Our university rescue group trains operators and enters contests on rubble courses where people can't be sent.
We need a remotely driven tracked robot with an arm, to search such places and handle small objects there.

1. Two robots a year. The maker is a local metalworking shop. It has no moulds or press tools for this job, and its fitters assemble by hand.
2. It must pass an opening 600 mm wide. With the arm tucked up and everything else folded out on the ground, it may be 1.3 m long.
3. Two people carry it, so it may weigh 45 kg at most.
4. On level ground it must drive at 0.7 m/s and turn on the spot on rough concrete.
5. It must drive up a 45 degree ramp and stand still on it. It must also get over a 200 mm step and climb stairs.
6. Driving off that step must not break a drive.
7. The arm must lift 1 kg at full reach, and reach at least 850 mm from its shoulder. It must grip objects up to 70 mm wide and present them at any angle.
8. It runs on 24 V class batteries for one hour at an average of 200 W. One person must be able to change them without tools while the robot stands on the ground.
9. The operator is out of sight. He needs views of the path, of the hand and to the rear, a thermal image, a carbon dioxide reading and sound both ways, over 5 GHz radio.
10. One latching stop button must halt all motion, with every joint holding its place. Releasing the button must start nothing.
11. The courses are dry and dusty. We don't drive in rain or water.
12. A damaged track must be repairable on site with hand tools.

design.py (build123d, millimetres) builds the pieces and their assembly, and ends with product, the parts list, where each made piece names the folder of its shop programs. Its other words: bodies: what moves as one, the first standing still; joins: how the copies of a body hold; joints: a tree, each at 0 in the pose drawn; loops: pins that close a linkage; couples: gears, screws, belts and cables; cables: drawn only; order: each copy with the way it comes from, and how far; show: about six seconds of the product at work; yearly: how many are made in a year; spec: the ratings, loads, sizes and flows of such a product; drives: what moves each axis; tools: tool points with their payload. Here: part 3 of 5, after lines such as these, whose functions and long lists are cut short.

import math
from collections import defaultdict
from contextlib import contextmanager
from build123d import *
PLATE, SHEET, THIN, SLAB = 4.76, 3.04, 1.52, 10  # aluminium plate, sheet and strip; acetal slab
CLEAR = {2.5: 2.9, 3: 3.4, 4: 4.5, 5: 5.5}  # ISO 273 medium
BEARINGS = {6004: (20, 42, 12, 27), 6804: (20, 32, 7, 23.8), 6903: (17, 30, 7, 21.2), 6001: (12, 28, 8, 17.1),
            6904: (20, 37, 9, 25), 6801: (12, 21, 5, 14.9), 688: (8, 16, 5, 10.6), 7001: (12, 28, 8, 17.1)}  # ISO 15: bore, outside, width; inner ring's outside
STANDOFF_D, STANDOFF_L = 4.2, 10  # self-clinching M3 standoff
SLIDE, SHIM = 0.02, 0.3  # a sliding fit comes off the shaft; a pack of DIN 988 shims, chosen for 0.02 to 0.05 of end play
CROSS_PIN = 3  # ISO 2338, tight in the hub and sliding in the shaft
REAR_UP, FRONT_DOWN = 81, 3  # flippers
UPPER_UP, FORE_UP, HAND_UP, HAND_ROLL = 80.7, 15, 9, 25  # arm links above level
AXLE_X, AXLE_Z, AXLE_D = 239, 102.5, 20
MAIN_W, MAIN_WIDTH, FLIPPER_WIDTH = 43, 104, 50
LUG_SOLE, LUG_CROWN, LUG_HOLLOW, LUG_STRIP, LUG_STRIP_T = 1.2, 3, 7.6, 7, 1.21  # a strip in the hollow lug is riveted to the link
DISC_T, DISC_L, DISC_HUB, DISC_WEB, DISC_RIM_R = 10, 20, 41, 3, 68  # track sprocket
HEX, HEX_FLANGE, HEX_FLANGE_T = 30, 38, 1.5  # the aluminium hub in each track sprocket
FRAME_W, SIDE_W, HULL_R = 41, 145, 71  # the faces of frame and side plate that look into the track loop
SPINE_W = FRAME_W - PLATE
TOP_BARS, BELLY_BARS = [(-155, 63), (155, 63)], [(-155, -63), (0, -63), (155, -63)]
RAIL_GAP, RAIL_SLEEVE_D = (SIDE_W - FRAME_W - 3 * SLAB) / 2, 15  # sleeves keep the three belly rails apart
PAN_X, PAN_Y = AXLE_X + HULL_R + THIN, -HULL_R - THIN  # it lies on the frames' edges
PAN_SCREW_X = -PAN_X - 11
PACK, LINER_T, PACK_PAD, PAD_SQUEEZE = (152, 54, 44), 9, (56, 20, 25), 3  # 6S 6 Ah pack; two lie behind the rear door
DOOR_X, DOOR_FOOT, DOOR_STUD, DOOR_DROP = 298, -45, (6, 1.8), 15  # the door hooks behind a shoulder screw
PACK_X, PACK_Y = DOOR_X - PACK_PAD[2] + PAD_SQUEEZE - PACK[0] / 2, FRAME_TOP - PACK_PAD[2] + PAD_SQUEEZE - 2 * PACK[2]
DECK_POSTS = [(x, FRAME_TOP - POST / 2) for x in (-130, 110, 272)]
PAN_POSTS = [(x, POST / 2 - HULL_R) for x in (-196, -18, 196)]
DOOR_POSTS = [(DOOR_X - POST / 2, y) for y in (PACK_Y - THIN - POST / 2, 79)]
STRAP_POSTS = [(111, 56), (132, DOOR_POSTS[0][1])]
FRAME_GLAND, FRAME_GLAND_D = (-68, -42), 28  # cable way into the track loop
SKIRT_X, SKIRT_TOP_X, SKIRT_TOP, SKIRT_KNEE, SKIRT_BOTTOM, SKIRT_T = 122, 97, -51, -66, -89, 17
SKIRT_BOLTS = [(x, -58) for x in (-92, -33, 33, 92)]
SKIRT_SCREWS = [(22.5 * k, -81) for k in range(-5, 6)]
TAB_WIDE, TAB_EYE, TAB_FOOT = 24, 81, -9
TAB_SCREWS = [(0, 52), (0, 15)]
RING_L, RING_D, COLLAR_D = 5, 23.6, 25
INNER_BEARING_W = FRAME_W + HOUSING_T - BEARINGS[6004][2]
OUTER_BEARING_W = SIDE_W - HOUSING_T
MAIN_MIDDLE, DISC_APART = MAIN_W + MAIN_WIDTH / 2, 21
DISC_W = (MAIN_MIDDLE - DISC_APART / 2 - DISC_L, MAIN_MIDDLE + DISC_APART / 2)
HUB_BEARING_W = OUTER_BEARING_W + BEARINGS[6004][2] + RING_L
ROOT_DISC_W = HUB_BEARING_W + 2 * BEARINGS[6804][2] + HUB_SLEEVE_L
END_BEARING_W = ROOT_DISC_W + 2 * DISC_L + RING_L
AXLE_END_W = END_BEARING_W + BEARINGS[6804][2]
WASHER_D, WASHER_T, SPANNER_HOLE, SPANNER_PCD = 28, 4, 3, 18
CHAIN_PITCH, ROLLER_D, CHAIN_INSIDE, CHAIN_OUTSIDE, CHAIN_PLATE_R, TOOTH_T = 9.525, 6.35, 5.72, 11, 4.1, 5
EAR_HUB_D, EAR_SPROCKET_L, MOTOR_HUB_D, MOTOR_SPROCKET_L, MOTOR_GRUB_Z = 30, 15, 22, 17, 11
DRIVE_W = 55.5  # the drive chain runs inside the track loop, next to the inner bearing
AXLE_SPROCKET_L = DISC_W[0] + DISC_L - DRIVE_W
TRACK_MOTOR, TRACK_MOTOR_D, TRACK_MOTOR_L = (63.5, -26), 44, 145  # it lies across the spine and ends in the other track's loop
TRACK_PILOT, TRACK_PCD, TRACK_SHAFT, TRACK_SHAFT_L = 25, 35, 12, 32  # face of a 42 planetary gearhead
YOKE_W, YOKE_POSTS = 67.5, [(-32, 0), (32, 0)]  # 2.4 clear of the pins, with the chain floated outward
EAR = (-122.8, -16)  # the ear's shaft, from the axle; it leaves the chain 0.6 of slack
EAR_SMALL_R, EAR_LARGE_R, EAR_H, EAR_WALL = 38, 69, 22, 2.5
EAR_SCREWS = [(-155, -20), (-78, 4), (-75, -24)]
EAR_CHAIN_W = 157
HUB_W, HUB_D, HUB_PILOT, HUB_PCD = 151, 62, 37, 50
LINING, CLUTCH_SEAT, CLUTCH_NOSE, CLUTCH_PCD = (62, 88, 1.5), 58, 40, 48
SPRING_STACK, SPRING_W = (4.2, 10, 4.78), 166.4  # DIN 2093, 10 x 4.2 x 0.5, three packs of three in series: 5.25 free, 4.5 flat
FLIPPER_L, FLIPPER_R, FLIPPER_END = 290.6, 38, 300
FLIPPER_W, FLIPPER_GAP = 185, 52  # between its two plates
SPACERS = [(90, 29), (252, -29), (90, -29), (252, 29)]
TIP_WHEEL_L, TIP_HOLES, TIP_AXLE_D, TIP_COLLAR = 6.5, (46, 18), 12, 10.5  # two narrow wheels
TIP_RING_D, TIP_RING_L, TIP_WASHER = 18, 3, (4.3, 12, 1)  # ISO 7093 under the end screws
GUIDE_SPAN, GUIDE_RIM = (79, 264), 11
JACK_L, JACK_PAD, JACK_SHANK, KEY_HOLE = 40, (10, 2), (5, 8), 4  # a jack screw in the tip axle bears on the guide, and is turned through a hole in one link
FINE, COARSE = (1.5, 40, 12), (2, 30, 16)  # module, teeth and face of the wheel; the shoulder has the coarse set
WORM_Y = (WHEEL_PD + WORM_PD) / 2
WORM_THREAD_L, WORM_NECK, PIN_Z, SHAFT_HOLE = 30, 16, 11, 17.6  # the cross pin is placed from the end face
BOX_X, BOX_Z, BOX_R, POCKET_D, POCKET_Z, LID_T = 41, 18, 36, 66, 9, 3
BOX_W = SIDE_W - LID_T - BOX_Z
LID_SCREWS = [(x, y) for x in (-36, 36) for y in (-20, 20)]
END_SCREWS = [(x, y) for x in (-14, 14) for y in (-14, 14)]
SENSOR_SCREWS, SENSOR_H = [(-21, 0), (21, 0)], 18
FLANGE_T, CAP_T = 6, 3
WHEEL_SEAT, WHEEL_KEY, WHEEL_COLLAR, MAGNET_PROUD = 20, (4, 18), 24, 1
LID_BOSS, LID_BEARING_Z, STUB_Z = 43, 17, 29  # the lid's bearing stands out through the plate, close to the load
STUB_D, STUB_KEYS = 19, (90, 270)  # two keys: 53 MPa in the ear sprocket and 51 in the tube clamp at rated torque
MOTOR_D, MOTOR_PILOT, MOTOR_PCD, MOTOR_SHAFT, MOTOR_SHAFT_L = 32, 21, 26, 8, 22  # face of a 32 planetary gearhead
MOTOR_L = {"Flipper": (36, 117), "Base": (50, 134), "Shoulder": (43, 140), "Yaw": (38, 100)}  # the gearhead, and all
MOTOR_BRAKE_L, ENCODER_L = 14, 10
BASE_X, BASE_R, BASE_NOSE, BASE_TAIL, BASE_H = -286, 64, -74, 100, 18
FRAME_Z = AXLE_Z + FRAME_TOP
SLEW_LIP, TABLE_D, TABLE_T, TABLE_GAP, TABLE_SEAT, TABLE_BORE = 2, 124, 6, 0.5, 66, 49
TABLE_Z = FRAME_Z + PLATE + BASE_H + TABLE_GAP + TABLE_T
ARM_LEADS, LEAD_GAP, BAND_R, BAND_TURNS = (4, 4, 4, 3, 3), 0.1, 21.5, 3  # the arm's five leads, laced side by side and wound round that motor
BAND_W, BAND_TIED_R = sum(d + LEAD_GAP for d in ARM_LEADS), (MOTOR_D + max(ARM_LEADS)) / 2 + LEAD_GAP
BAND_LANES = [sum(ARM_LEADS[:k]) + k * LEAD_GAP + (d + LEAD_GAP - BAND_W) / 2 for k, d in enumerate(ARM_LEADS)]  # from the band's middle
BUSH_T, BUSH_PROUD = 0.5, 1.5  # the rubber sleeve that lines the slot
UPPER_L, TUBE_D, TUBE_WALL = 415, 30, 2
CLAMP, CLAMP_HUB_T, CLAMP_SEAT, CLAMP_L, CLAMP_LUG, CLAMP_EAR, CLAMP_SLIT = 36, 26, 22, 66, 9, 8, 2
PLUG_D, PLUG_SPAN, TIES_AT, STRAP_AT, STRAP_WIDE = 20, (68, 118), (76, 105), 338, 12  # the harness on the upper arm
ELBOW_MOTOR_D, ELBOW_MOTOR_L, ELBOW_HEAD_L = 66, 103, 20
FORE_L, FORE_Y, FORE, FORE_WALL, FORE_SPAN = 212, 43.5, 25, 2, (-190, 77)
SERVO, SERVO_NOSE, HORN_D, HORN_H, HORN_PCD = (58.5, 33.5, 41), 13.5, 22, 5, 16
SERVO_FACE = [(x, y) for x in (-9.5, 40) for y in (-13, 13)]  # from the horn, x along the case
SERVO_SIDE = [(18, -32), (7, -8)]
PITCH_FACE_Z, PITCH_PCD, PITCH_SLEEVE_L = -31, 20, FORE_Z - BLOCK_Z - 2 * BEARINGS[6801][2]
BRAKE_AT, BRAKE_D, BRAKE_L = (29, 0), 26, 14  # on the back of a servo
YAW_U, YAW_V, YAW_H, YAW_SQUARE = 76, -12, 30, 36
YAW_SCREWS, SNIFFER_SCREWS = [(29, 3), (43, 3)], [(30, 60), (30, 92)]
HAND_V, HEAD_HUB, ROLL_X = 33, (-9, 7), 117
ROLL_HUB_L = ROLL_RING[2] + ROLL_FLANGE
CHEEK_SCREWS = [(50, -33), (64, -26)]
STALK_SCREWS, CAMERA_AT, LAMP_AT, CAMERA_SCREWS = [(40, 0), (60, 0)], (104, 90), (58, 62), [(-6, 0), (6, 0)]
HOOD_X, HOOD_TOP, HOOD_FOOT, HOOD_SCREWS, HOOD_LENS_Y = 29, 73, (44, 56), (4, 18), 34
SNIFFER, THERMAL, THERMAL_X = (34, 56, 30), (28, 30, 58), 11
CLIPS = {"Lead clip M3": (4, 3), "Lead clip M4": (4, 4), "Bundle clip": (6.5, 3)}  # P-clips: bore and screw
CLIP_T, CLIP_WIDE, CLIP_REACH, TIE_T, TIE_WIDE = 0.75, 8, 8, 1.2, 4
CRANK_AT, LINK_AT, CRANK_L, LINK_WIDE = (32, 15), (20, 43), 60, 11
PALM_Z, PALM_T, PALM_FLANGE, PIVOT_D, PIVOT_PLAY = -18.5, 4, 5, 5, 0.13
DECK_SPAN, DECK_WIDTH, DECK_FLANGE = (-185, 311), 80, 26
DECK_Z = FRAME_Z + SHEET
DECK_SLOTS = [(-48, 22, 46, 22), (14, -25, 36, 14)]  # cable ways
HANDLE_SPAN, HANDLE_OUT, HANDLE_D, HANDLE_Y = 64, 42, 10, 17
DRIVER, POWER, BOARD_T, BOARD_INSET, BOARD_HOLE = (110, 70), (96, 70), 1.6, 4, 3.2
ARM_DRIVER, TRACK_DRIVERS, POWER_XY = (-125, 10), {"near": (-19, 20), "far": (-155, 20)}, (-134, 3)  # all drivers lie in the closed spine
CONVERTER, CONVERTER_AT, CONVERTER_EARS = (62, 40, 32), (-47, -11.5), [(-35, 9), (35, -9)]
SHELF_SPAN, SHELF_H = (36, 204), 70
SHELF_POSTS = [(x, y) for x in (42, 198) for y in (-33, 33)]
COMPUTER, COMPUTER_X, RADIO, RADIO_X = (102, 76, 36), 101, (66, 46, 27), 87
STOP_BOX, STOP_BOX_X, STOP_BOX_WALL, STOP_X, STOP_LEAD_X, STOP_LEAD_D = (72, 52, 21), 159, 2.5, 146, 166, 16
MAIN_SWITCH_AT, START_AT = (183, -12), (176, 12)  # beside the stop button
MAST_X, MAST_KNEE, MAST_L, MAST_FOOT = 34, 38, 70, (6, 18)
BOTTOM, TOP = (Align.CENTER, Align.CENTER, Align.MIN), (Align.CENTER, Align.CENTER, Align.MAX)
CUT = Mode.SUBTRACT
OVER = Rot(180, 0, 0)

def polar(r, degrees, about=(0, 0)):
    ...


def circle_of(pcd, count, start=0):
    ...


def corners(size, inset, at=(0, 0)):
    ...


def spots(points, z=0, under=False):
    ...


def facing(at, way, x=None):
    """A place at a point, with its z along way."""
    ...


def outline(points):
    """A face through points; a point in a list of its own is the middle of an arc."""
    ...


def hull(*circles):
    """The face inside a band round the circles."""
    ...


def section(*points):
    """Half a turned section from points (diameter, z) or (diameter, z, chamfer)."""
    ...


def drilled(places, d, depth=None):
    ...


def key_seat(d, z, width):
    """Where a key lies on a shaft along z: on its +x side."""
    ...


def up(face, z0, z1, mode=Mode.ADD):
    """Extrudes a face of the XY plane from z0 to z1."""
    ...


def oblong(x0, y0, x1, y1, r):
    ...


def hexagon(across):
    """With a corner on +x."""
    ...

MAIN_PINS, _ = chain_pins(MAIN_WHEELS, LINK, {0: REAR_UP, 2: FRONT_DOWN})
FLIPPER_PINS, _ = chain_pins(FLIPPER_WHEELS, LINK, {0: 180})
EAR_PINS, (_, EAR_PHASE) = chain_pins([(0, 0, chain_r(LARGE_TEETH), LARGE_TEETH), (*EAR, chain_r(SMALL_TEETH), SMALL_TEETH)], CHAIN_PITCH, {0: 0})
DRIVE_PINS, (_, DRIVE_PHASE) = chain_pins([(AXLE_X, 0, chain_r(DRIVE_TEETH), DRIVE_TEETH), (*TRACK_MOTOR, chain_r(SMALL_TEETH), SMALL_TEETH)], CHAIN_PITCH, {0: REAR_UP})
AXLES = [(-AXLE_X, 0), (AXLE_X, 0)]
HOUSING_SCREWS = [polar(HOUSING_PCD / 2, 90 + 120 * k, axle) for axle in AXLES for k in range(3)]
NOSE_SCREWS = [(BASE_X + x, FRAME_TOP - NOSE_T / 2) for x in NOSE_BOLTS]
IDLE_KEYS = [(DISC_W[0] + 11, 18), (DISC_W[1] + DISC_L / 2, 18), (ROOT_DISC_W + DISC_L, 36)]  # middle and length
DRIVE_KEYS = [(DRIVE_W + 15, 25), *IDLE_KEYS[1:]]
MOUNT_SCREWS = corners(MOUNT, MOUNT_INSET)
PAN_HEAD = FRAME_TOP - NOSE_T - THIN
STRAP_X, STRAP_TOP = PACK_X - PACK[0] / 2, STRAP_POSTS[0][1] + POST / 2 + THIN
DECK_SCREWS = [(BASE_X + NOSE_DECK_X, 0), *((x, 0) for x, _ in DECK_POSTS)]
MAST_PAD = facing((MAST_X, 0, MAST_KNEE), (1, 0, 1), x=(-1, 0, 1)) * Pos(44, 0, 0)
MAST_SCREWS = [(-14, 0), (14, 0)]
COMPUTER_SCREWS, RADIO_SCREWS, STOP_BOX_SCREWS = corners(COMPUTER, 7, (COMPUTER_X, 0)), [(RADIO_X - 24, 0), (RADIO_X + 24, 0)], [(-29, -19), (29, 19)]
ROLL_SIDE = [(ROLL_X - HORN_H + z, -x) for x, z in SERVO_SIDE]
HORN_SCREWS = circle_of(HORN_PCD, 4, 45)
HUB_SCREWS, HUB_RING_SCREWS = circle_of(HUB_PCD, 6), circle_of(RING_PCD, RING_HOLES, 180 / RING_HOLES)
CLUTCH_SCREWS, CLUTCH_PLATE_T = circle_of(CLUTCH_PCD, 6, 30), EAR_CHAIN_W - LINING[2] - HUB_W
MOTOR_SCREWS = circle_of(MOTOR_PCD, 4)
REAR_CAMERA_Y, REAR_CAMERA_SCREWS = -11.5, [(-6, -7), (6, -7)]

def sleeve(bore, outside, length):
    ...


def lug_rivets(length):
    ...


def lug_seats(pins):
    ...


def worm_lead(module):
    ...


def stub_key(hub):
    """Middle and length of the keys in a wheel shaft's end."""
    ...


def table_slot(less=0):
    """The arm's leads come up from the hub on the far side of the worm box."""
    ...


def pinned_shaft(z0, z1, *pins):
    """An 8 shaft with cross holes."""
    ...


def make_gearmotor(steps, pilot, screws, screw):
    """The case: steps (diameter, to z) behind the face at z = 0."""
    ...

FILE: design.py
def make_small_gearmotor(use):
    """Gearhead, motor, encoder, and on the arm a brake between the last two."""
    head, length = MOTOR_L[use]
    back = ENCODER_L - length
    brake = [(MOTOR_D, back + MOTOR_BRAKE_L), (MOTOR_D - 2, back)] if use != "Flipper" else [(MOTOR_D, back)]
    return make_gearmotor([(MOTOR_D, -head), (MOTOR_D - 2, -head - 2), *brake, (MOTOR_D - 6, -length)], MOTOR_PILOT, MOTOR_SCREWS, 3)


def make_elbow_gearmotor():
    return make_gearmotor([(MOTOR_D + 4, -ELBOW_HEAD_L), (ELBOW_MOTOR_D, -ELBOW_MOTOR_L)], MOTOR_PILOT, MOTOR_SCREWS, 3)


def make_track_gearmotor():
    """Gearhead, motor of the 775 size, brake and encoder."""
    return make_gearmotor([(42, -50), (TRACK_MOTOR_D, -116), (38, -136), (30, -TRACK_MOTOR_L)], TRACK_PILOT, circle_of(TRACK_PCD, 4, 45), 4)


def make_motor_shaft(pin_z=FLANGE_T + PIN_Z):
    return pinned_shaft(2.1, MOTOR_SHAFT_L, pin_z)


def make_track_motor_shaft():
    with BuildPart() as p:
        revolve(section((0, 2.1), (TRACK_SHAFT - SLIDE, 2.1), (TRACK_SHAFT - SLIDE, TRACK_SHAFT_L, 0.4), (0, TRACK_SHAFT_L)), Axis.Z)
        with Locations(key_seat(TRACK_SHAFT, 11, 4)):
            Box(16, 4, 4, align=BOTTOM)  # its DIN 6885 key
    return p.part


def case(size, r, at=(0, 0), z=0):
    """Adds a box with rounded upright edges."""
    up(Pos(*at) * oblong(-size[0] / 2, -size[1] / 2, size[0] / 2, size[1] / 2, r), z, z + size[2])


def servo_sides():
    return [facing((x, s * SERVO[1] / 2, z), (0, s, 0)) for x, z in SERVO_SIDE for s in (-1, 1)]


def make_servo():
    with BuildPart() as p:
        case(SERVO, 3, (SERVO[0] / 2 - SERVO_NOSE, 0), -SERVO[2])
        drilled(SERVO_FACE, 2.5, 6)
        drilled(servo_sides(), 3, 6)
        with Locations((SERVO[0] - SERVO_NOSE, 0, 8 - SERVO[2])):
            Box(8, 22, 5, mode=CUT)  # the two bus sockets
    return p.part


def make_braked_servo():
    with BuildPart() as p:
        add(make_servo())
        with Locations((*BRAKE_AT, -SERVO[2])):
            Cylinder(BRAKE_D / 2, BRAKE_L, align=TOP)
    return p.part


def make_servo_horn():
    with BuildPart() as p:
        revolve(section((0, 0.1), (HORN_D, 0.1), (HORN_D, HORN_H), (7.96, HORN_H), (7.96, HORN_H + 1.5), (0, HORN_H + 1.5)), Axis.Z)
        drilled(HORN_SCREWS, 2.5)
    return p.part


def make_angle_sensor():
    with BuildPart() as p:
        up(hull((SENSOR_SCREWS[0][0], 0, 5), (0, 0, 15), (SENSOR_SCREWS[1][0], 0, 5), (0, 0, 15)), 0, 3)
        Cylinder(11, SENSOR_H, align=BOTTOM)
        drilled(SENSOR_SCREWS, CLEAR[3])
    return p.part


def lens(at, way, d, length):
    with Locations(facing(at, way)):
        Cylinder(d / 2, length, align=BOTTOM)
    drilled([facing(at, way) * Pos(0, 0, length)], 0.7 * d, 1)


def camera_back():
    return [facing((-11, y, 11 + x), (-1, 0, 0)) for x, y in REAR_CAMERA_SCREWS]


def make_small_camera():
    """Looks along x; its side lies on z = 0."""
    with BuildPart() as p:
        case((22, 22, 22), 1.5)
        lens((11, 0, 11), (1, 0, 0), 13, 5)
        drilled(spots(CAMERA_SCREWS, under=True) + camera_back(), 2.5, 6)
    return p.part


def make_lamp():
    with BuildPart() as p:
        case((22, 24, 20), 3)
        lens((11, 0, 10), (1, 0, 0), 17, 3)
        drilled(spots(CAMERA_SCREWS, under=True), 3, 6)
    return p.part


def make_thermal_camera():
    with BuildPart() as p:
        case(THERMAL, 2, (THERMAL_X, 0), HOOD_TOP - THERMAL[2])
        lens((HOOD_X - 4, 0, HOOD_LENS_Y), (1, 0, 0), 14, 9)
        drilled(spots([(x, 0) for x in HOOD_SCREWS], HOOD_TOP), 3, 6)
    return p.part


def make_deck_camera():
    with BuildPart() as p:
        case((48, 36, 32), 4, z=-32)
        lens((24, 0, -16), (1, 0, 0), 22, 6)
        drilled(MAST_SCREWS, 3, 7)
    return p.part


def make_sniffer():
    """Gas sensor, microphone and speaker, with two stub aerials."""
    (x, a), (_, b) = SNIFFER_SCREWS
    with BuildPart() as p:
        case(SNIFFER, 3, (x + 8, (a + b) / 2))
        drilled(spots(SNIFFER_SCREWS, under=True), 3, 7)
        with Locations(facing((x + 18, b + 9, 15), (-0.6, 1, 0)), facing((x - 2, b + 9, 15), (-0.4, 1, 0))):
            Cylinder(2.5, 40, align=BOTTOM)
        drilled([Pos(x + 8, (a + b) / 2, 30) * Pos(*at) for at in circle_of(14, 6)], 3, 1)
    return p.part


def make_battery():
    with BuildPart() as p:
        Box(*PACK, align=BOTTOM)
        fillet(p.edges(), 3)
        up(oblong(PACK[0] / 2 - 2, -24, PACK[0] / 2 + 18, -12, 2), PACK[2] / 2 - 1, PACK[2] / 2 + 1)  # pull tab
    return p.part


def make_converter():
    with BuildPart() as p:
        case(CONVERTER, 3)
        case((2 * CONVERTER_EARS[1][0] + 7, CONVERTER[1] - 6, 3), 3)
        drilled(CONVERTER_EARS, CLEAR[3])
        with Locations((0, 0, CONVERTER[2])), GridLocations(0, 6, 1, 5):
            Box(CONVERTER[0], 2.5, 8, mode=CUT)  # cooling fins
    return p.part


def make_computer():
    with BuildPart() as p:
        case(COMPUTER, 5, (COMPUTER_X, 0), -COMPUTER[2])
        drilled(COMPUTER_SCREWS, 3, 7)
        with Locations((COMPUTER_X + COMPUTER[0] / 2, 0, -COMPUTER[2] / 2)), GridLocations(0, 18, 1, 3):
            Box(10, 14, 12, mode=CUT)  # sockets
    return p.part


def make_radio():
    with BuildPart() as p:
        case(RADIO, 8, (RADIO_X, 0))
        fillet(p.edges().group_by(Axis.Z)[-1], 5)
        drilled(spots(RADIO_SCREWS, under=True), 3, 7)
    return p.part


def make_stop_button():
    with BuildPart() as p:
        revolve(section((0, -16), (16, -16), (16, 0), (22, 0), (22, 3), (15, 3), (15, 7), (30, 7, 1), (30, 18, 4), (0, 18)), Axis.Z)
    return p.part


def make_stop_nut():
    return sleeve(16, 21, 4)


def make_start_button():
    with BuildPart() as p:
        revolve(section((0, -16), (12, -16), (12, 0), (15, 0), (15, 2, 0.5), (9, 2), (9, 4, 0.8), (0, 4)), Axis.Z)
    return p.part


def make_main_switch():
    """A toggle; z = 0 lies under the panel."""
    with BuildPart() as p:
        case((13, 8, 14), 1, z=-14)
        revolve(section((0, 0), (6, 0), (6, 7), (2.6, 7), (3.2, 17, 0.8), (0, 17)), Axis.Z)
    return p.part


def make_panel_nut(d, across):
    with BuildPart() as p:
        up(hexagon(across), 0, 2)
        drilled([(0, 0)], d)
    return p.part


def grommet(length, width, r, t):
    """A rubber edging for a hole in a sheet that stands on z = 0."""
    edge = lambda more: oblong(-length / 2 - more, -width / 2 - more, length / 2 + more, width / 2 + more, r + more) if length > 2 * r else Face(Wire.make_circle(r + more))
    with BuildPart() as p:
        up(edge(1), -1.2, t + 1.2)
        up(edge(3), 0, t, CUT)
        up(edge(0), 0, t)
        up(edge(-1.2), -1.2, t + 1.2, CUT)
    return p.part


def make_frame_grommet():
    return grommet(FRAME_GLAND_D, FRAME_GLAND_D, FRAME_GLAND_D / 2, PLATE)


def make_shelf_grommet():
    return grommet(STOP_LEAD_D, STOP_LEAD_D, STOP_LEAD_D / 2, SHEET)


def make_front_grommet():
    return grommet(*DECK_SLOTS[0][2:], 5, SHEET)


def make_rear_grommet():
    return grommet(*DECK_SLOTS[1][2:], 5, SHEET)


def make_harness_plug():
    """A mated pair of round connectors, along z."""
    length = PLUG_SPAN[1] - PLUG_SPAN[0]
    with BuildPart() as p:
        revolve(section((0, 0), (15, 0), (PLUG_D, 3), (PLUG_D, 18), (16, 18), (16, 28), (PLUG_D, 28), (PLUG_D, length - 3), (15, length), (0, length)), Axis.Z)
    return p.part


def band(other, r, width):
    """A tie round the upper tube and what lies beside it."""
    with BuildPart() as p:
        for more, mode in ((1.2, Mode.ADD), (0, CUT)):
            up(hull((0, 0, TUBE_D / 2 + more), (*other, r + more)), -width / 2, width / 2, mode)
    return p.part


def make_cable_tie():
    return band((-(TUBE_D + PLUG_D) / 2, 0), PLUG_D / 2, 4)


def make_cable_strap():
    return band((-11, -17.5), 7, STRAP_WIDE)


def make_table_grommet():
    """A plain sleeve: the worm box above and the hub below leave no room for lips."""
    with BuildPart() as p:
        up(table_slot(), -TABLE_T - BUSH_PROUD, BUSH_PROUD)
        up(table_slot(BUSH_T), -TABLE_T - BUSH_PROUD, BUSH_PROUD, CUT)
    return p.part


def lane_angle(lane):
    return 90 - math.degrees(lane / BAND_TIED_R)


def on_motor(lane):
    """Where a lead of the band lies on the shoulder motor's far side."""
    return polar(BAND_TIED_R, lane_angle(lane))


def make_motor_tie():
    """Round a motor and the arm's leads, which run along it on +y."""
    r = max(ARM_LEADS) / 2
    with BuildPart() as p:
        for more, mode in ((TIE_T, Mode.ADD), (0, CUT)):
            up(hull((0, 0, MOTOR_D / 2 + more), *((*on_motor(lane), r + more) for lane in BAND_LANES[::-1])), -TIE_WIDE / 2, TIE_WIDE / 2, mode)
    return p.part


def make_cross_tie():
    """One tie round a motor, and a second through it round the arm's leads, which pass on -y."""
    r, thick = MOTOR_D / 2 + TIE_T, max(ARM_LEADS)
    with BuildPart() as p:
        Cylinder(r, TIE_WIDE)
        with BuildSketch(Plane.YZ), Locations((-r - thick / 2, 0)):
            SlotOverall(BAND_W + 2 * TIE_T, thick + LEAD_GAP + 2 * TIE_T, rotation=90)
        extrude(amount=TIE_WIDE / 2, both=True)
        with BuildSketch(Plane.YZ), Locations((-r - thick / 2, 0)):
            SlotOverall(BAND_W, thick + LEAD_GAP, rotation=90)
        extrude(amount=TIE_WIDE / 2, both=True, mode=CUT)
        drilled([(0, 0)], MOTOR_D)
    return p.part


def clip_eye(piece):
    return 0, CLIP_REACH, CLIP_T + CLIPS[piece][0] / 2


def make_clip(piece):
    """A P-clip on z = 0: its screw is at the origin, and the lead runs along x."""
    bore, screw = CLIPS[piece]
    eye, half = facing(clip_eye(piece), (1, 0, 0)), CLIP_WIDE / 2
    with BuildPart() as p:
        up(outline([(half, 0), (half, CLIP_REACH), (-half, CLIP_REACH), (-half, 0), [(0, -half)]]), 0, 2 * CLIP_T)
        with Locations(eye):
            Cylinder(bore / 2 + CLIP_T, CLIP_WIDE)
        drilled([eye], bore)
        drilled([(0, 0)], CLEAR[screw])
    return p.part


def make_handle():
    """A bow of round bar; its ends stand on x = 0."""
    half = HANDLE_SPAN / 2
    with BuildPart() as p:
        with BuildLine():
            FilletPolyline((0, -half), (HANDLE_OUT, -half), (HANDLE_OUT, half), (0, half), radius=20)
        with BuildSketch(Plane.YZ):
            with Locations((-half, 0)):
                Circle(HANDLE_D / 2)
        sweep()
        drilled(handle_ends(), 5, 10)
    return p.part


def handle_ends():
    return [facing((0, s * HANDLE_SPAN / 2, 0), (-1, 0, 0)) for s in (-1, 1)]


def make_insert():
    with BuildPart() as p:
        revolve(section((3, 0), (4, 0), (4, -6), (3, -6)), Axis.Z)
    return p.part


# ================================================================ where each copy goes, in the order of assembly
AT = defaultdict(list)  # piece: the places of its copies
BODIES, JOINS, JOINTS, COUPLES, LOOPS, DRIVES, ORDER = defaultdict(list, hull=[]), [], [], [], [], [], []
STEPS = [ORDER]
STANDARD = {}  # standard pieces: their designation
# Screws are class 10.9, set with medium thread-locker, but for the thumb screw. The coat is masked under what clamps in a slot.
OTHER_BEARINGS = {7001: ("angular contact ball bearing 7001, 12 x 28 x 8, sealed", 7, 14), 6904: ("ball bearing 6904, 20 x 37 x 9, sealed", 13, 23)}  # and the rings' grams
SCREW_NAMES = {"ISO4762": "Cap screw", "ISO7380": "Button screw", "ISO10642": "Countersunk screw", "ISO4026": "Set screw"}
CAP, BUTTON, FLAT, GRUB = SCREW_NAMES
UP, DOWN, HALF_TURN = (0, 0, 1), (0, 0, -1), Rot(0, 180, 0)


def point(frame, at=(0, 0, 0)):
    return [round(v, 4) for v in (frame * Pos(*at)).position]


def way(frame, along=UP):
    return [round(v, 6) for v in (frame * Pos(*along)).position - frame.position]


def copy(piece, place, body):
    AT[piece].append(place)
    BODIES[body].append(name := f"{piece}-{len(AT[piece])}")
    return name


def step(names, frame, along=UP, travel=40):
    STEPS[-1].append({"put": names, "from": way(frame, along), "travel": travel})


def by_path(frame, *moves):
    """The last step takes several straight moves, listed from its place outward."""
    STEPS[-1][-1] = {"put": STEPS[-1][-1]["put"], "path": [way(frame, move) for move in moves]}


def put(piece, place, body, along=UP, travel=40, **joins):
    """One copy, or a list of them, brought in along a direction of the piece's own."""
    places = place if isinstance(place, list) else [place]
    names = [copy(piece, p, body) for p in places]
    step(names, places[0], along, travel)
    JOINS.extend([name, other, how] for how, other in joins.items() for name in names)
    return names if isinstance(place, list) else names[0]


def wound(piece, place, body):
    """A chain, which is closed round its wheels by its last pin."""
    STEPS[-1].append({"put": [name := copy(piece, place, body)], "in_place": "wound"})
    return name


def tied(piece, place, body, other):
    STEPS[-1].append({"put": [name := copy(piece, place, body)], "in_place": "tied"})
    JOINS.append([name, other, "tie"])


@contextmanager
def group(name, frame, along=UP, travel=60):
    """What is put inside is built aside first, and then brought in as one."""
    STEPS.append([])
    yield
    steps = STEPS.pop()
    STEPS[-1].append({"group": name, "steps": steps})
    step(["@" + name], frame, along, travel)


def screws(standard, d, length, frame, points, z, body, under=False):
    STANDARD[piece := f"{SCREW_NAMES[standard]} M{d}x{length}"] = f"{standard} M{d}x{length}"
    return put(piece, [frame * place for place in spots(points, z, under)], body, travel=length + 2)


def screw(standard, d, length, place, body):
    return screws(standard, d, length, place, [(0, 0)], 0, body)[0]


def clip(piece, place, standard, length, body):
    put(piece, place, body, travel=10)
    screw(standard, CLIPS[piece][1], length, place * Pos(0, 0, 2 * CLIP_T), body)


def rings(number, place, inner_body, outer_body, along=UP, travel=20):
    """A ball bearing: its inner and its outer ring."""
    names = [copy(f"Bearing {number} {ring} ring", place, body) for ring, body in (("inner", inner_body), ("outer", outer_body))]
    STANDARD.update({name.rpartition("-")[0]: f"BEARING {number}" for name in names if number not in OTHER_BEARINGS})
    step(names, place, along, travel)
    return names


def seat(bearing, shaft, housing):
    JOINS.extend([ring, other, "press"] for ring, other in zip(bearing, (shaft, housing)))


def bonded_seat(bearing, shaft, housing):
    """Where no anvil can back the shaft, only the outer ring is pressed. The inner one slides on, and medium-strength retaining compound keeps it from creeping."""
    JOINS.extend([[bearing[0], shaft, "glue"], [bearing[1], housing, "press"]])


def key(width, length, shaft_frame, d, z, shaft, body, kind="Key"):
    return put(f"{kind} {width}x{width}x{length:g}", shaft_frame * key_seat(d, z, width), body, travel=5, press=shaft)


def stub_keys(frame, hub, shaft, body):
    """The ring and the two keys on a wheel shaft's end."""
    z, length = stub_key(hub)
    put("Stub ring", frame * Pos(0, 0, LID_BEARING_Z + BEARINGS[6904][2]), body)
    for turn in STUB_KEYS:
        key(6, length, frame * Rot(0, 0, turn), STUB_D, z, shaft, body, "Stub key")


def cross_pin(frame, z, length, hub, body):
    STANDARD[piece := f"Cross pin {CROSS_PIN}x{length}"] = f"ISO2338 {CROSS_PIN}x{length}"
    put(piece, frame * facing((-length / 2, 0, z), (1, 0, 0)), body, travel=length + 2, press=hub)


def end_washer(place, body):
    put("End washer", place, body, travel=6)
    screw(FLAT, 5, 12, place * Pos(0, 0, WASHER_T), body)


def unit(case_piece, moving_piece, place, turn, body, moving_body, along=DOWN, travel=30):
    """A bought drive: its case, and its output turned by an angle."""
    names = [copy(case_piece, place, body), copy(moving_piece, place * Rot(0, 0, turn), moving_body)]
    step(names, place, along, travel)
    return names


def hinge(name, on, moves, frame, span=None, along=UP):
    JOINTS.append({"name": name, "type": "hinge", "on": on, "moves": moves, "at": point(frame), "axis": way(frame, along), **({"range": span} if span else {})})


def drive(joint, by, rated, peak, speed, **more):
    DRIVES.append({"joint": joint, "by": by, "rated": rated, "peak": peak, "speed": speed, **more})


def meshed(turn, teeth, other_teeth, toward):
    """The angle of a gear that lies at angle `toward` from one that is turned by `turn`."""
    return toward + 180 + 180 / other_teeth - (turn - toward) * teeth / other_teeth


def standoffs(frame, points, sheet):
    STANDARD["Standoff"] = f"STANDOFF M3x{STANDOFF_L}"
    put("Standoff", [frame * p for p in spots(points)], "hull", DOWN, 12, press=sheet)


def mount_board(piece, frame, size):
    name = put(piece, frame * Pos(0, 0, STANDOFF_L), "hull", travel=10)
    screws(BUTTON, 3, 8, frame, corners(size, BOARD_INSET), STANDOFF_L + BOARD_T, "hull")
    return name


NEAR = Plane((0, 0, AXLE_Z), x_dir=(1, 0, 0), z_dir=(0, -1, 0)).location
SIDES = {"near": NEAR, "far": Rot(0, 0, 180) * NEAR}
DRIVE_FRAMES = {"near": NEAR, "far": NEAR * OVER}  # the far track's motor lies above the axles, the near one's below
DRIVERS = {**{side: NEAR * Pos(*at, -FRAME_W) * Rot(0, 0, 180) for side, at in TRACK_DRIVERS.items()}, "arm": NEAR * Pos(*ARM_DRIVER, FRAME_W) * OVER}
CORNERS = {(side, end): SIDES[side] * Rot(0, 0, 0 if (side == "near") == (end == "rear") else 180) * Pos(AXLE_X, 0, 0) for side in SIDES for end in ("front", "rear")}
SWING = {(side, end): (1 if side == "near" else -1) * (REAR_UP if end == "rear" else FRONT_DOWN) for side, end in CORNERS}
KEYED = {place: CORNERS[place] * Rot(0, 0, SWING[place] + 90 * (place == ("far", "rear"))) for place in CORNERS}  # each axle, with its keys on +x
NAMED = {}  # copies that a later step refers to


def worm_frame(box, end, wheel_turn, teeth):
    """The worm's place, with its thread in the wheel's teeth, and its turn; its motor is at the -end side of the box."""
    return box * facing((0, WORM_Y, 0), (end, 0, 0), x=(0, -1, 0)), end * teeth * (wheel_turn - 90) % 360


def worm_on_shaft(frame, turn, body, worm_body, piece="Worm"):
    """The worm stands on the press's anvil to take its first bearing; then it slides on the driving shaft and is pinned."""
    with group(f"{worm_body} with bearing", frame, travel=40):
        worm = put(piece, frame * Rot(0, 0, turn), worm_body)
        bearing = rings(7001, frame * Pos(0, 0, -BOX_X), worm_body, body, DOWN)
    cross_pin(frame * Rot(0, 0, turn), PIN_Z - BOX_X, WORM_NECK, worm, worm_body)
    return worm, bearing


def screwed_in(frame, module):
    """The last step winds the worm into the wheel's throat."""
    STEPS[-1][-1].update(lead=worm_lead(module), at=point(frame))


def wheel_in_box(name, box, turn, shaft_piece, body, wheel_body, piece="Worm wheel"):
    """The box with the wheel on its shaft, the lid and the angle sensor. The two packs of shims centre the throat on the worm."""
    housing, turned, floor = put("Worm box", box, body), box * Rot(0, 0, turn), -POCKET_Z - BEARINGS[6903][2]
    put("Shims 6903", box * Pos(0, 0, floor - SHIM), body)
    lower = rings(6903, box * Pos(0, 0, floor), wheel_body, body, travel=40)
    with group(f"{name} wheel", box, travel=40):
        shaft = put(shaft_piece, turned, wheel_body)
        key(6, WHEEL_KEY[1], turned * Rot(0, 0, STUB_KEYS[0]), WHEEL_SEAT, WHEEL_KEY[0], shaft, wheel_body)
        wheel = put(piece, turned, wheel_body, DOWN, 35, press=shaft)
        STANDARD["Magnet"] = "MAGNET 6x3"
        put("Magnet", turned * Pos(0, 0, floor - MAGNET_PROUD), wheel_body, DOWN, 6, glue=shaft)
    seat(lower, shaft, housing)
    upper = rings(6904, box * Pos(0, 0, LID_BEARING_Z), wheel_body, body, travel=50)
    put("Shims 6904", box * Pos(0, 0, LID_BEARING_Z + BEARINGS[6904][2]), body)
    seat(upper, shaft, put("Box lid", box * Pos(0, 0, BOX_Z) * HALF_TURN, body, DOWN, 50))
    put("Angle sensor", box * Pos(0, 0, -BOX_Z) * OVER, body, travel=10)
    screws(CAP, 3, 8, box, SENSOR_SCREWS, -BOX_Z - 3, body, under=True)
    return housing, shaft, wheel


def close_worm_box(name, housing, frame, worm, bearing, body):
    """The worm's second bearing, its shims and the cap."""
    worm_body = f"{name} worm"
    seat(bearing, worm, housing)
    bonded_seat(rings(7001, frame * Pos(0, 0, BOX_X - SHIM - BEARINGS[6001][2]), worm_body, body), worm, housing)
    put("Shims 6001", frame * Pos(0, 0, BOX_X - SHIM), body, travel=5)
    put("Worm cap", frame * Pos(0, 0, BOX_X) * OVER, body, DOWN, 6)
    screws(FLAT, 4, 8, frame, END_SCREWS, BOX_X + CAP_T, body)
    hinge(worm_body, body, worm_body, frame)

def frame_assembly(side):
    """An inner frame with all that is screwed to it from the spine."""
    frame, sense = SIDES[side], 1 if side == "near" else -1
    plate = put(f"{side.title()} frame", frame * Pos(0, 0, SPINE_W), "hull")
    put("Frame grommet", frame * Pos(sense * FRAME_GLAND[0], FRAME_GLAND[1], SPINE_W), "hull", travel=10)
    for board_at in (boards := [DRIVERS[name] for name in (["arm"] if side == "near" else TRACK_DRIVERS)]):
        standoffs(board_at, corners(DRIVER, BOARD_INSET), plate)
    housings = put("Bearing housing", [frame * Pos(x, y, FRAME_W) for x, y in AXLES[::sense]], "hull")
    screws(FLAT, 4, 12, frame, HOUSING_SCREWS, SPINE_W, "hull", under=True)
    put("Belly rail", frame * Pos(0, 0, FRAME_W), "hull")
    put("Cross bar", [frame * p for p in spots(TOP_BARS + BELLY_BARS, FRAME_W)], "hull")
    screws(FLAT, 5, 12, frame, TOP_BARS + BELLY_BARS, SPINE_W, "hull", under=True)
    for board_at in boards:
        mount_board("Driver board", board_at, DRIVER)
    put("Battery liner", NEAR * Pos(PACK_X, PACK_Y + PACK[2], sense * (SPINE_W - LINER_T / 2) - LINER_T / 2), "hull", (0, 0, -sense), 10, glue=plate)
    for end, housing in zip(("front", "rear"), housings):
        body, turned = f"{side} {end} axle", KEYED[side, end]
        bearing = rings(6004, turned * Pos(0, 0, INNER_BEARING_W), body, "hull")
        NAMED[body] = put("Drive axle" if end == "rear" else "Idle axle", turned, body)
        seat(bearing, NAMED[body], housing)
        hinge(body, "hull", body, CORNERS[side, end], along=(0, 0, sense))
        end_washer(turned * Pos(0, 0, INNER_BEARING_W) * OVER, body)


def spine():
    """The two frames, joined by the posts, with the battery bay between them."""
    posts, centre = DECK_POSTS + PAN_POSTS + STRAP_POSTS, Pos(0, 0, AXLE_Z)
    with group("near frame", NEAR):
        frame_assembly("near")
    put("Spine post", [NEAR * Pos(*p) for p in PAN_POSTS + STRAP_POSTS] + [NEAR * Pos(*p) * Rot(0, 0, 90) for p in DOOR_POSTS], "hull", DOWN)
    put("Battery strap", centre, "hull", (0, 1, 0), 60)
    screw(BUTTON, 5, 10, centre * Pos(STRAP_POSTS[0][0], 0, STRAP_TOP), "hull")
    put("Spine post", [NEAR * Pos(*p) for p in DECK_POSTS], "hull", DOWN)
    put("Nose block", Pos(BASE_X, 0, FRAME_Z), "hull", (0, 1, 0), 80)
    screws(FLAT, 4, 12, NEAR, posts + DOOR_POSTS, FRAME_W, "hull")
    screws(FLAT, 5, 12, NEAR, NOSE_SCREWS, FRAME_W, "hull")
    with group("far frame", NEAR, DOWN):
        frame_assembly("far")
    screws(FLAT, 4, 12, NEAR, posts + DOOR_POSTS, -FRAME_W, "hull", under=True)
    screws(FLAT, 5, 12, NEAR, NOSE_SCREWS, -FRAME_W, "hull", under=True)


def belly_pan():
    """It closes the spine once the motors' leads are plugged in from below; those of the sensors are reached from above, with the deck off."""
    centre = Pos(0, 0, AXLE_Z)
    put("Belly pan", centre, "hull", DOWN, 180)
    screws(BUTTON, 5, 10, centre, [(x, 0) for x, _ in PAN_POSTS], PAN_Y, "hull", under=True)
    screws(BUTTON, 5, 10, centre, [(PAN_SCREW_X, 0)], PAN_HEAD, "hull", under=True)


def batteries():
    """Last in, and first out."""
    door = facing((DOOR_X, 0, AXLE_Z), (1, 0, 0), x=(0, 1, 0))
    put("Door stud", door * Pos(0, DOOR_POSTS[1][1]), "hull", travel=20)
    for k in range(2):
        put("Battery", Pos(PACK_X, 0, AXLE_Z + PACK_Y + k * PACK[2]), "hull", (1, 0, 0), 190)
    with group("battery door", door):
        plate = put("Battery door", door, "hull")
        put("Battery pad", door * Pos(0, PACK_Y + PACK[2], -PACK_PAD[2]) * Rot(0, 0, 90), "hull", DOWN, glue=plate)
    by_path(door, (0, -DOOR_DROP, 0), (0, 0, 60))
    put("Thumb screw", door * Pos(0, DOOR_POSTS[0][1], THIN), "hull", travel=12)


def track_drive(side, large):
    """The gearmotor on its sliding plate, the chain, and the yoke."""
    at, rotor = DRIVE_FRAMES[side] * Pos(*TRACK_MOTOR), f"{side} track motor"
    face, keyed = at * Pos(0, 0, FRAME_W), at * Rot(0, 0, DRIVE_PHASE) * Pos(0, 0, DRIVE_W + TOOTH_T) * OVER
    with group(rotor, at, travel=TRACK_MOTOR_L + 10):
        put("Motor plate", face, "hull")
        put("Yoke post", [face * p for p in spots(YOKE_POSTS, PLATE)], "hull")
        screws(FLAT, 4, 12, face, YOKE_POSTS, 0, "hull", under=True)
        motor = unit("Track gearmotor", "Track motor shaft", face, DRIVE_PHASE, "hull", rotor, travel=40)
        screws(FLAT, 4, 12, face, circle_of(TRACK_PCD, 4, 45), PLATE, "hull")
        small = put("Motor sprocket", keyed, rotor, DOWN, 35)
        screw(GRUB, 4, 5, keyed * facing((0, TRACK_SHAFT / 2 + 5, MOTOR_GRUB_Z), (0, 1, 0)), rotor)
    screws(BUTTON, 4, 10, face, MOUNT_SCREWS, PLATE, "hull")
    chain = wound("Drive chain", DRIVE_FRAMES[side] * Pos(0, 0, DRIVE_W + TOOTH_T / 2), "hull")
    with group(f"{side} yoke", at, travel=10):
        yoke = put("Motor yoke", at * Pos(0, 0, YOKE_W), "hull")
        bonded_seat(rings(6801, at * Pos(0, 0, YOKE_W), rotor, "hull"), motor[1], yoke)
    screws(BUTTON, 4, 12, at, YOKE_POSTS, YOKE_W + PLATE, "hull")
    hinge(rotor, "hull", rotor, at, along=(0, 0, 1 if side == "near" else -1))
    COUPLES.append({"follows": rotor, "drive": f"{side} rear axle", "between": [small, large], "belt": chain})
    # 280 W at 12000 rpm through 43:1 and 35:13 gives 20 N m, and the track runs at 0.83 m/s.
    drive(f"{side} rear axle", motor, 20, 40, 620, brake=True)


def track_sprocket(place, body, along, travel, hub_piece="Sprocket hub"):
    """A track sprocket, pressed on its hub; the two slide on the axle as one."""
    with group(f"track sprocket {len(AT['Track sprocket']) + 1}", place, along, travel):
        hub = put(hub_piece, place, body)
        return put("Track sprocket", place * Pos(0, 0, HEX_FLANGE_T + (AXLE_SPROCKET_L - DISC_L) * (hub_piece == "Axle sprocket")), body, press=hub), hub


def clamped_bearing(number, place, axle_body, body, housing, along=UP, travel=20):
    """Its outer ring is pressed in; its inner ring slides on the axle and is clamped in the stack."""
    JOINS.append([rings(number, place, axle_body, body, along, travel)[1], housing, "press"])


def flipper_drive(side, end):
    """The worm box with its motor, which turns the ear's shaft."""
    name, box, (module, teeth, _) = f"{side} {end}", CORNERS[side, end] * Pos(*EAR, BOX_W), FINE
    frame, turn = worm_frame(box, 1, EAR_PHASE, teeth)
    housing, NAMED[f"{name} ear"], wheel = wheel_in_box(name, box, EAR_PHASE, "Ear shaft", "hull", f"{name} ear")
    with group(f"{name} motor", frame, DOWN, 90):
        put("Motor flange", frame * Pos(0, 0, -BOX_X), "hull")
        motor = unit("Flipper gearmotor", "Flipper motor shaft", frame * Pos(0, 0, -BOX_X - FLANGE_T), turn, "hull", f"{name} worm")
        screws(FLAT, 3, 12, frame, MOTOR_SCREWS, -BOX_X, "hull")
        worm, bearing = worm_on_shaft(frame, turn, "hull", f"{name} worm")
    screwed_in(frame, module)
    screws(CAP, 4, 12, frame, END_SCREWS, -BOX_X - FLANGE_T, "hull", under=True)
    hinge(f"{name} ear", "hull", f"{name} ear", box)
    close_worm_box(name, housing, frame, worm, bearing, "hull")
    COUPLES.append({"follows": f"{name} worm", "drive": f"{name} ear", "ratio": teeth, "between": [worm, wheel]})
    drive(f"{name} flipper", motor, 60, 110, 30)  # 90 W at 8000 rpm through 13:1, the worm's 40:1 and 40:13; the worm's lead of 3.9 degrees locks itself


def track_unit(side):
    """Inner sprockets and rails, the track, outer sprockets and rails, and the side plate with its two flipper drives."""
    frame, sense, inner, outer = SIDES[side], 1 if side == "near" else -1, [], []
    for end in ("front", "rear"):
        body, turned = f"{side} {end} axle", KEYED[side, end]
        inner_key, outer_key, _ = DRIVE_KEYS if end == "rear" else IDLE_KEYS
        key(6, inner_key[1], turned, AXLE_D, inner_key[0], NAMED[body], body)
        hub_piece, hub_w = ("Axle sprocket", DRIVE_W) if end == "rear" else ("Sprocket hub", DISC_W[0])
        sprocket, hub = track_sprocket(turned * Pos(0, 0, hub_w), body, UP, 190, hub_piece)
        inner.append(sprocket)
        put("Sprocket sleeve", turned * Pos(0, 0, DISC_W[0] + DISC_L), body, travel=170)
        key(6, outer_key[1], turned, AXLE_D, outer_key[0], NAMED[body], body)
    track_drive(side, hub)
    with group(f"{side} tensioner", frame, (0, 1, 0), 110):
        put("Tension bar", frame * Pos(0, TAB_EYE, FRAME_W + SHEET), "hull")
        put("Top rail", frame * Pos(0, 0, FRAME_W), "hull", DOWN)
        put("Inner tab", frame * Pos(0, 0, FRAME_W + SHEET) * HALF_TURN, "hull")
        screws(FLAT, 4, 12, frame, [(0, TAB_EYE)], FRAME_W, "hull", under=True)
    screws(BUTTON, 4, 8, frame, TAB_SCREWS[:1], FRAME_W + SHEET, "hull")  # a long key reaches it through the hole of the outer tab's upper screw
    put("Rail sleeve", [frame * p for p in spots(BELLY_BARS[::2], FRAME_W + SLAB + 0.1)], "hull", travel=100)
    with group(f"{side} track", frame, travel=210):
        chain = track("Main", NEAR * Pos(0, 0, sense * MAIN_MIDDLE), MAIN_PINS, MAIN_WIDTH, "hull")
        put("Middle rail", frame * Pos(0, 0, FRAME_W + SLAB + RAIL_GAP), "hull")
        by_path(frame, (0, 20, 0), (0, 0, 70))  # it is laid in between the rows of guide tabs
    put("Rail sleeve", [frame * p for p in spots(BELLY_BARS[::2], SIDE_W - SLAB - RAIL_GAP)], "hull", travel=60)
    for end in ("front", "rear"):
        body, turned = f"{side} {end} axle", KEYED[side, end]
        outer.append(track_sprocket(turned * Pos(0, 0, DISC_W[1] + DISC_L) * OVER, body, DOWN, 140)[0])
        for k in (2, 1):
            put("Axle ring", turned * Pos(0, 0, OUTER_BEARING_W - k * RING_L), body, travel=125)
    COUPLES.extend({"follows": f"{side} front axle", "drive": f"{side} rear axle", "between": pair, "belt": chain} for pair in (inner, outer))
    for rail in ("Belly rail", "Top rail"):
        put(rail, frame * Pos(0, 0, SIDE_W - SLAB), "hull")
    with group(f"{side} side plate", frame, travel=150):
        put("Side plate", frame * Pos(0, 0, SIDE_W), "hull")
        housings = put("Bearing housing", [frame * Pos(x, y, SIDE_W) * HALF_TURN for x, y in AXLES[::sense]], "hull")
        screws(FLAT, 4, 12, frame, HOUSING_SCREWS, SIDE_W + PLATE, "hull")
        for end, housing in zip(("front", "rear"), housings):
            corner, body = CORNERS[side, end], f"{side} {end} axle"
            clamped_bearing(6004, corner * Pos(0, 0, OUTER_BEARING_W), body, "hull", housing, DOWN)
            with group(f"{side} {end} flipper drive", frame, DOWN, 50):
                flipper_drive(side, end)
            screws(FLAT, 4, 16, corner * Pos(*EAR), LID_SCREWS, SIDE_W + PLATE, "hull")
    screws(FLAT, 5, 12, frame, TOP_BARS + BELLY_BARS, SIDE_W + PLATE, "hull")


def track(kind, frame, pins, width, body):
    """A closed chain, with its lugs riveted on from inside the loop."""
    seats, chain = [frame * place for place in lug_seats(pins)], put(f"{kind} track", frame, body)
    for place in seats:
        put(f"{kind} lug", place, body, travel=3)
    put(f"{kind} lug strip", [place * Pos(0, 0, LUG_SOLE) for place in seats], body, (0, 1, 0), width)
    for place in seats:
        put("Lug rivet", [place * p for p in spots(lug_rivets(width))], body, DOWN, 8)
    return chain


def skirt_and_tab(side):
    frame, outside = SIDES[side], SIDE_W + PLATE
    put("Skirt block", frame * Pos(0, 0, outside), "hull")
    put("Skirt plate", frame * Pos(0, 0, outside + SKIRT_T), "hull")
    screws(BUTTON, 3, 10, frame, SKIRT_SCREWS, outside + SKIRT_T + SHEET, "hull")
    screws(BUTTON, 4, 25, frame, SKIRT_BOLTS, outside + SKIRT_T + SHEET, "hull")
    put("Guide tab", frame * Pos(0, 0, outside), "hull")
    screws(FLAT, 4, 12, frame, [(0, TAB_EYE)], outside + SHEET, "hull")
    screws(BUTTON, 4, 8, frame, TAB_SCREWS, outside + SHEET, "hull")


def slip_clutch(corner, turned, body):
    """Hub and sprocket; the screws are set on the bench, against a torque arm."""
    hub = put("Flipper hub", turned * Pos(0, 0, HUB_W), body)
    put("Clutch lining", turned * Pos(0, 0, EAR_CHAIN_W + TOOTH_T), body, DOWN, glue=hub)
    sprocket = put("Flipper sprocket", corner * Pos(0, 0, EAR_CHAIN_W), body, DOWN)
    with group(f"{body} clutch plate", turned, DOWN):
        plate = put("Clutch plate", turned * Pos(0, 0, HUB_W), body)
        put("Clutch lining", turned * Pos(0, 0, EAR_CHAIN_W - LINING[2]), body, glue=plate)
    put("Disc spring stack", [turned * p for p in spots(CLUTCH_SCREWS, SPRING_W)], body, travel=20)
    screws(CAP, 4, 20, turned, CLUTCH_SCREWS, SPRING_W + SPRING_STACK[2], body)
    return hub, sprocket


def tip_wheels(tip, body, tip_body):
    """The axle with its jack screw, and a wheel and a ring on each end."""
    pin, wheels = put("Tip axle", tip, body), []
    screw(GRUB, 5, JACK_L, tip * facing((GUIDE_SPAN[1] + JACK_PAD[1] + JACK_L - FLIPPER_L, 0, FLIPPER_GAP / 2), (1, 0, 0)), body)
    for k, end in enumerate((tip, tip * Pos(0, 0, FLIPPER_GAP) * OVER), 1):
        with group(f"{tip_body} wheel {k}", end, DOWN, 15):
            wheels.append(put("Tip wheel", end * Pos(0, 0, TIP_RING_L + BEARINGS[688][2] - TIP_WHEEL_L), tip_body))
            seat(rings(688, end * Pos(0, 0, TIP_RING_L), body, tip_body), pin, wheels[-1])
        put("Tip ring", end, body, DOWN, 10)
    return wheels


def flipper(side, end):
    name, corner, swing = f"{side} {end}", CORNERS[side, end], SWING[side, end]
    body, axle_body, tip_body, ear_body, turned = f"{name} flipper", f"{name} axle", f"{name} tip", f"{name} ear", corner * Rot(0, 0, swing)
    shaft, width = NAMED[axle_body], BEARINGS[6804][2]
    put("Axle ring", turned * Pos(0, 0, HUB_BEARING_W - RING_L), axle_body, travel=100)
    with group(f"{name} clutch", turned, travel=100):
        hub, large = slip_clutch(corner, turned, body)
    for k in range(2):
        clamped_bearing(6804, turned * Pos(0, 0, HUB_BEARING_W + k * width), axle_body, body, hub, travel=100)
    put("Hub sleeve", turned * Pos(0, 0, HUB_BEARING_W + 2 * width), axle_body, travel=80)
    ear = corner * Pos(*EAR, BOX_W) * Rot(0, 0, EAR_PHASE)
    stub_keys(ear, EAR_SPROCKET_L, NAMED[ear_body], ear_body)
    small = put("Ear sprocket", ear * Pos(0, 0, STUB_Z), ear_body)
    end_washer(ear * Pos(0, 0, STUB_Z + EAR_SPROCKET_L), ear_body)
    chain = wound("Ear chain", corner * Pos(0, 0, EAR_CHAIN_W + TOOTH_T / 2), "hull")
    put("Ear cover", corner * Pos(0, 0, SIDE_W + PLATE), "hull", travel=100)
    screws(CAP, 3, 20, corner, EAR_SCREWS, SIDE_W + PLATE + EAR_H - 6, "hull")
    inside, outside, tip = turned * Pos(0, 0, FLIPPER_W), turned * Pos(0, 0, FLIPPER_W + FLIPPER_GAP), turned * Pos(FLIPPER_L, 0, FLIPPER_W)
    put("Flipper inner plate", inside * Pos(0, 0, -PLATE), body, travel=70)
    screws(FLAT, 5, 16, inside, HUB_SCREWS, 0, body)
    key(6, IDLE_KEYS[2][1], KEYED[side, end], AXLE_D, IDLE_KEYS[2][0], shaft, axle_body)
    roots = [track_sprocket(KEYED[side, end] * Pos(0, 0, ROOT_DISC_W), axle_body, UP, 60)[0]]
    with group(f"{name} track", turned, travel=70):
        belt = track("Flipper", inside * Pos(0, 0, FLIPPER_GAP / 2), FLIPPER_PINS, FLIPPER_WIDTH, body)
        with group(f"{name} tip wheels", tip):
            wheels = tip_wheels(tip, body, tip_body)
        by_path(turned, (-50, 0, 0), (0, 0, 70))  # wheel and guide enter where the loop is wider
        with group(f"{name} guide", turned):
            guide = put("Flipper guide", inside * Pos(0, 0, (FLIPPER_GAP - SLAB) / 2), body)
            put("Jack pad", inside * facing((GUIDE_SPAN[1], 0, FLIPPER_GAP / 2), (1, 0, 0)), body, travel=12, press=guide)
            put("Flipper spacer", [inside * p for p in spots(SPACERS[:2])], body, DOWN)
            put("Flipper spacer", [outside * p for p in spots(SPACERS[2:], under=True)], body, DOWN)
        by_path(turned, (-20, 0, 0), (0, 0, 70))
    screws(BUTTON, 4, 12, inside, SPACERS, -PLATE, body, under=True)
    put("Tip washer", place := tip * Pos(0, 0, -PLATE) * OVER, body, travel=5)
    screw(BUTTON, 4, 14, place * Pos(0, 0, TIP_WASHER[2]), body)
    roots.append(track_sprocket(KEYED[side, end] * Pos(0, 0, ROOT_DISC_W + 2 * DISC_L) * OVER, axle_body, DOWN, 40)[0])
    put("Axle ring", turned * Pos(0, 0, END_BEARING_W - RING_L), axle_body)
    with group(f"{name} outer plate", turned, travel=20):
        put("Flipper outer plate", outside, body)
        ring = put("Hub ring", outside, body, DOWN)
        screws(FLAT, 3, 8, outside, HUB_RING_SCREWS, SHEET, body)
        clamped_bearing(6804, turned * Pos(0, 0, END_BEARING_W), axle_body, body, ring, DOWN)
    screws(BUTTON, 4, 10, outside, SPACERS, SHEET, body)
    put("Tip washer", place := outside * Pos(FLIPPER_L, 0, SHEET), body, travel=5)
    screw(BUTTON, 4, 12, place * Pos(0, 0, TIP_WASHER[2]), body)
    end_washer(turned * Pos(0, 0, AXLE_END_W), axle_body)
    hinge(body, "hull", body, corner, along=UP if (side == "near") == (end == "rear") else DOWN)
    hinge(tip_body, body, tip_body, tip, along=(0, 0, 1 if side == "near" else -1))
    COUPLES.append({"follows": ear_body, "drive": body, "between": [small, large], "belt": chain})
    # The tip wheels are smooth idlers; they also turn when the flipper swings over a standing axle
    COUPLES.extend({"follows": tip_body, "drive": axle_body, "between": [wheel, root], "belt": belt} for wheel, root in zip(wheels, roots))


def deck():
    under, top = Pos(0, 0, FRAME_Z), Pos(0, 0, DECK_Z)
    shelf = top * Pos(0, 0, SHELF_H)
    with group("deck", under):
        plate = put("Deck", under, "hull")
        standoffs(under, corners(POWER, BOARD_INSET, POWER_XY), plate)
        for piece, (x, y, _, _) in zip(("Front grommet", "Rear grommet"), DECK_SLOTS):
            put(piece, under * Pos(x, y), "hull", travel=10)
        put("Battery pad", under * Pos(PACK_X + 28, 0, -PACK_PAD[2]), "hull", DOWN, glue=plate)
        put("Handle", handle := under * Pos(DECK_SPAN[1], 0, HANDLE_Y), "hull", (1, 0, 0))
        screws(BUTTON, 5, 10, handle * facing((-SHEET, 0, 0), (-1, 0, 0), x=(0, 1, 0)), [(s * HANDLE_SPAN / 2, 0) for s in (-1, 1)], 0, "hull")
        put("Converter", top * Pos(*CONVERTER_AT), "hull")
        screws(CAP, 3, 6, top * Pos(*CONVERTER_AT), CONVERTER_EARS, 3, "hull")
        with group("deck camera", top):
            put("Camera mast", top, "hull")
            put("Deck camera", top * MAST_PAD * Pos(0, 0, -SHEET), "hull", (1, 0, 0))
            screws(BUTTON, 3, 8, top * MAST_PAD, MAST_SCREWS, 0, "hull")
        screws(FLAT, 3, 6, under, [(x, 0) for x in MAST_FOOT], 0, "hull", under=True)
        put("Shelf post", [top * p for p in spots(SHELF_POSTS)], "hull")
        screws(FLAT, 3, 8, under, SHELF_POSTS, 0, "hull", under=True)
    screws(BUTTON, 5, 10, top, DECK_SCREWS, 0, "hull")
    mount_board("Power board", under * Pos(*POWER_XY), POWER)
    with group("shelf", shelf):
        put("Shelf", shelf, "hull")
        put("Shelf grommet", shelf * Pos(STOP_LEAD_X, 0), "hull", travel=10)
        put("Radio", shelf * Pos(0, 0, SHEET), "hull")
        screws(FLAT, 3, 8, shelf, RADIO_SCREWS, 0, "hull", under=True)
        with group("stop box", shelf):
            box = put("Stop box", place := shelf * Pos(STOP_BOX_X, 0, SHEET), "hull")
            STANDARD["Insert"] = "INSERT M3x6"
            put("Insert", [place * p for p in spots(STOP_BOX_SCREWS, under=True)], "hull", travel=8, press=box)
            put("Stop button", place := shelf * Pos(STOP_X, 0, SHEET + STOP_BOX[2]), "hull")
            put("Stop nut", place * Pos(0, 0, -STOP_BOX_WALL) * OVER, "hull", travel=20)
            put("Start button", place := shelf * Pos(*START_AT, SHEET + STOP_BOX[2]), "hull")
            put("Start nut", place * Pos(0, 0, -STOP_BOX_WALL) * OVER, "hull", travel=20)
            put("Main switch", place := shelf * Pos(*MAIN_SWITCH_AT, SHEET + STOP_BOX[2] - STOP_BOX_WALL), "hull", DOWN)
            put("Switch nut", place * Pos(0, 0, STOP_BOX_WALL), "hull", travel=20)
        screws(FLAT, 3, 8, shelf * Pos(STOP_BOX_X, 0, 0), STOP_BOX_SCREWS, 0, "hull", under=True)
        put("Computer", shelf, "hull", DOWN)
        screws(BUTTON, 3, 8, shelf, COMPUTER_SCREWS, SHEET, "hull")
    screws(BUTTON, 3, 8, shelf, SHELF_POSTS, SHEET, "hull")


BASE = Pos(BASE_X, 0, FRAME_Z + PLATE)
TABLE = Pos(BASE_X, 0, TABLE_Z) * Rot(0, 0, 180)
SHOULDER = Plane((BASE_X - WORM_Y, 0, TABLE_Z + BOX_X), x_dir=(1, 0, 0), z_dir=(0, -1, 0)).location
UPPER = SHOULDER * Rot(0, 0, 180 - UPPER_UP)  # x along the tube
ELBOW = UPPER * Pos(UPPER_L, 0, 0) * Rot(0, 0, UPPER_UP - 180 - FORE_UP)  # x backward along the forearm
WRIST = ELBOW * Pos(-FORE_L, FORE_Y, 0)
PITCHED = WRIST * HALF_TURN * Rot(0, 0, HAND_UP - FORE_UP)  # x forward, y up, z to the far side
YAW_Z = PLATE - PITCH_FACE_Z + YAW_SQUARE / 2
YAW = PITCHED * facing((YAW_U, YAW_V, YAW_Z), (0, 1, 0), x=(1, 0, 0))
HEAD = PITCHED * Pos(YAW_U, HAND_V, YAW_Z)
HAND = HEAD * Pos(ROLL_X + ROLL_HUB_L, 0, 0) * Rot(180 + HAND_ROLL, 0, 0)
TUBE_Z = STUB_Z + CLAMP / 2
BASE_AXIS = Pos(BASE_X, 0, 0)
ROLL_SERVO = HEAD * facing((ROLL_X - HORN_H, 0, 0), (1, 0, 0), x=(0, -1, 0))
GRIP_SERVO = HAND * Pos(*CRANK_AT, PALM_Z) * Rot(0, 0, -90)
# The clips that end the wrist's loops, each with x along its lead
HOOD_CLIP = HEAD * Rot(-90, 0, 0) * Pos(HOOD_SCREWS[1], 0, HOOD_TOP + SHEET) * Rot(0, 0, 180)
YAW_CLIP, ROLL_CLIP = (HEAD * Pos(*at, SERVO[1] / 2 + SHEET) * Rot(0, 0, turn) for at, turn in ((CHEEK_SCREWS[0], 210), (ROLL_SIDE[1], 90)))
GRIP_CLIP = GRIP_SERVO * facing((SERVO_SIDE[1][0], -SERVO[1] / 2, SERVO_SIDE[1][1]), (0, -1, 0), x=(-1, 0, 0))
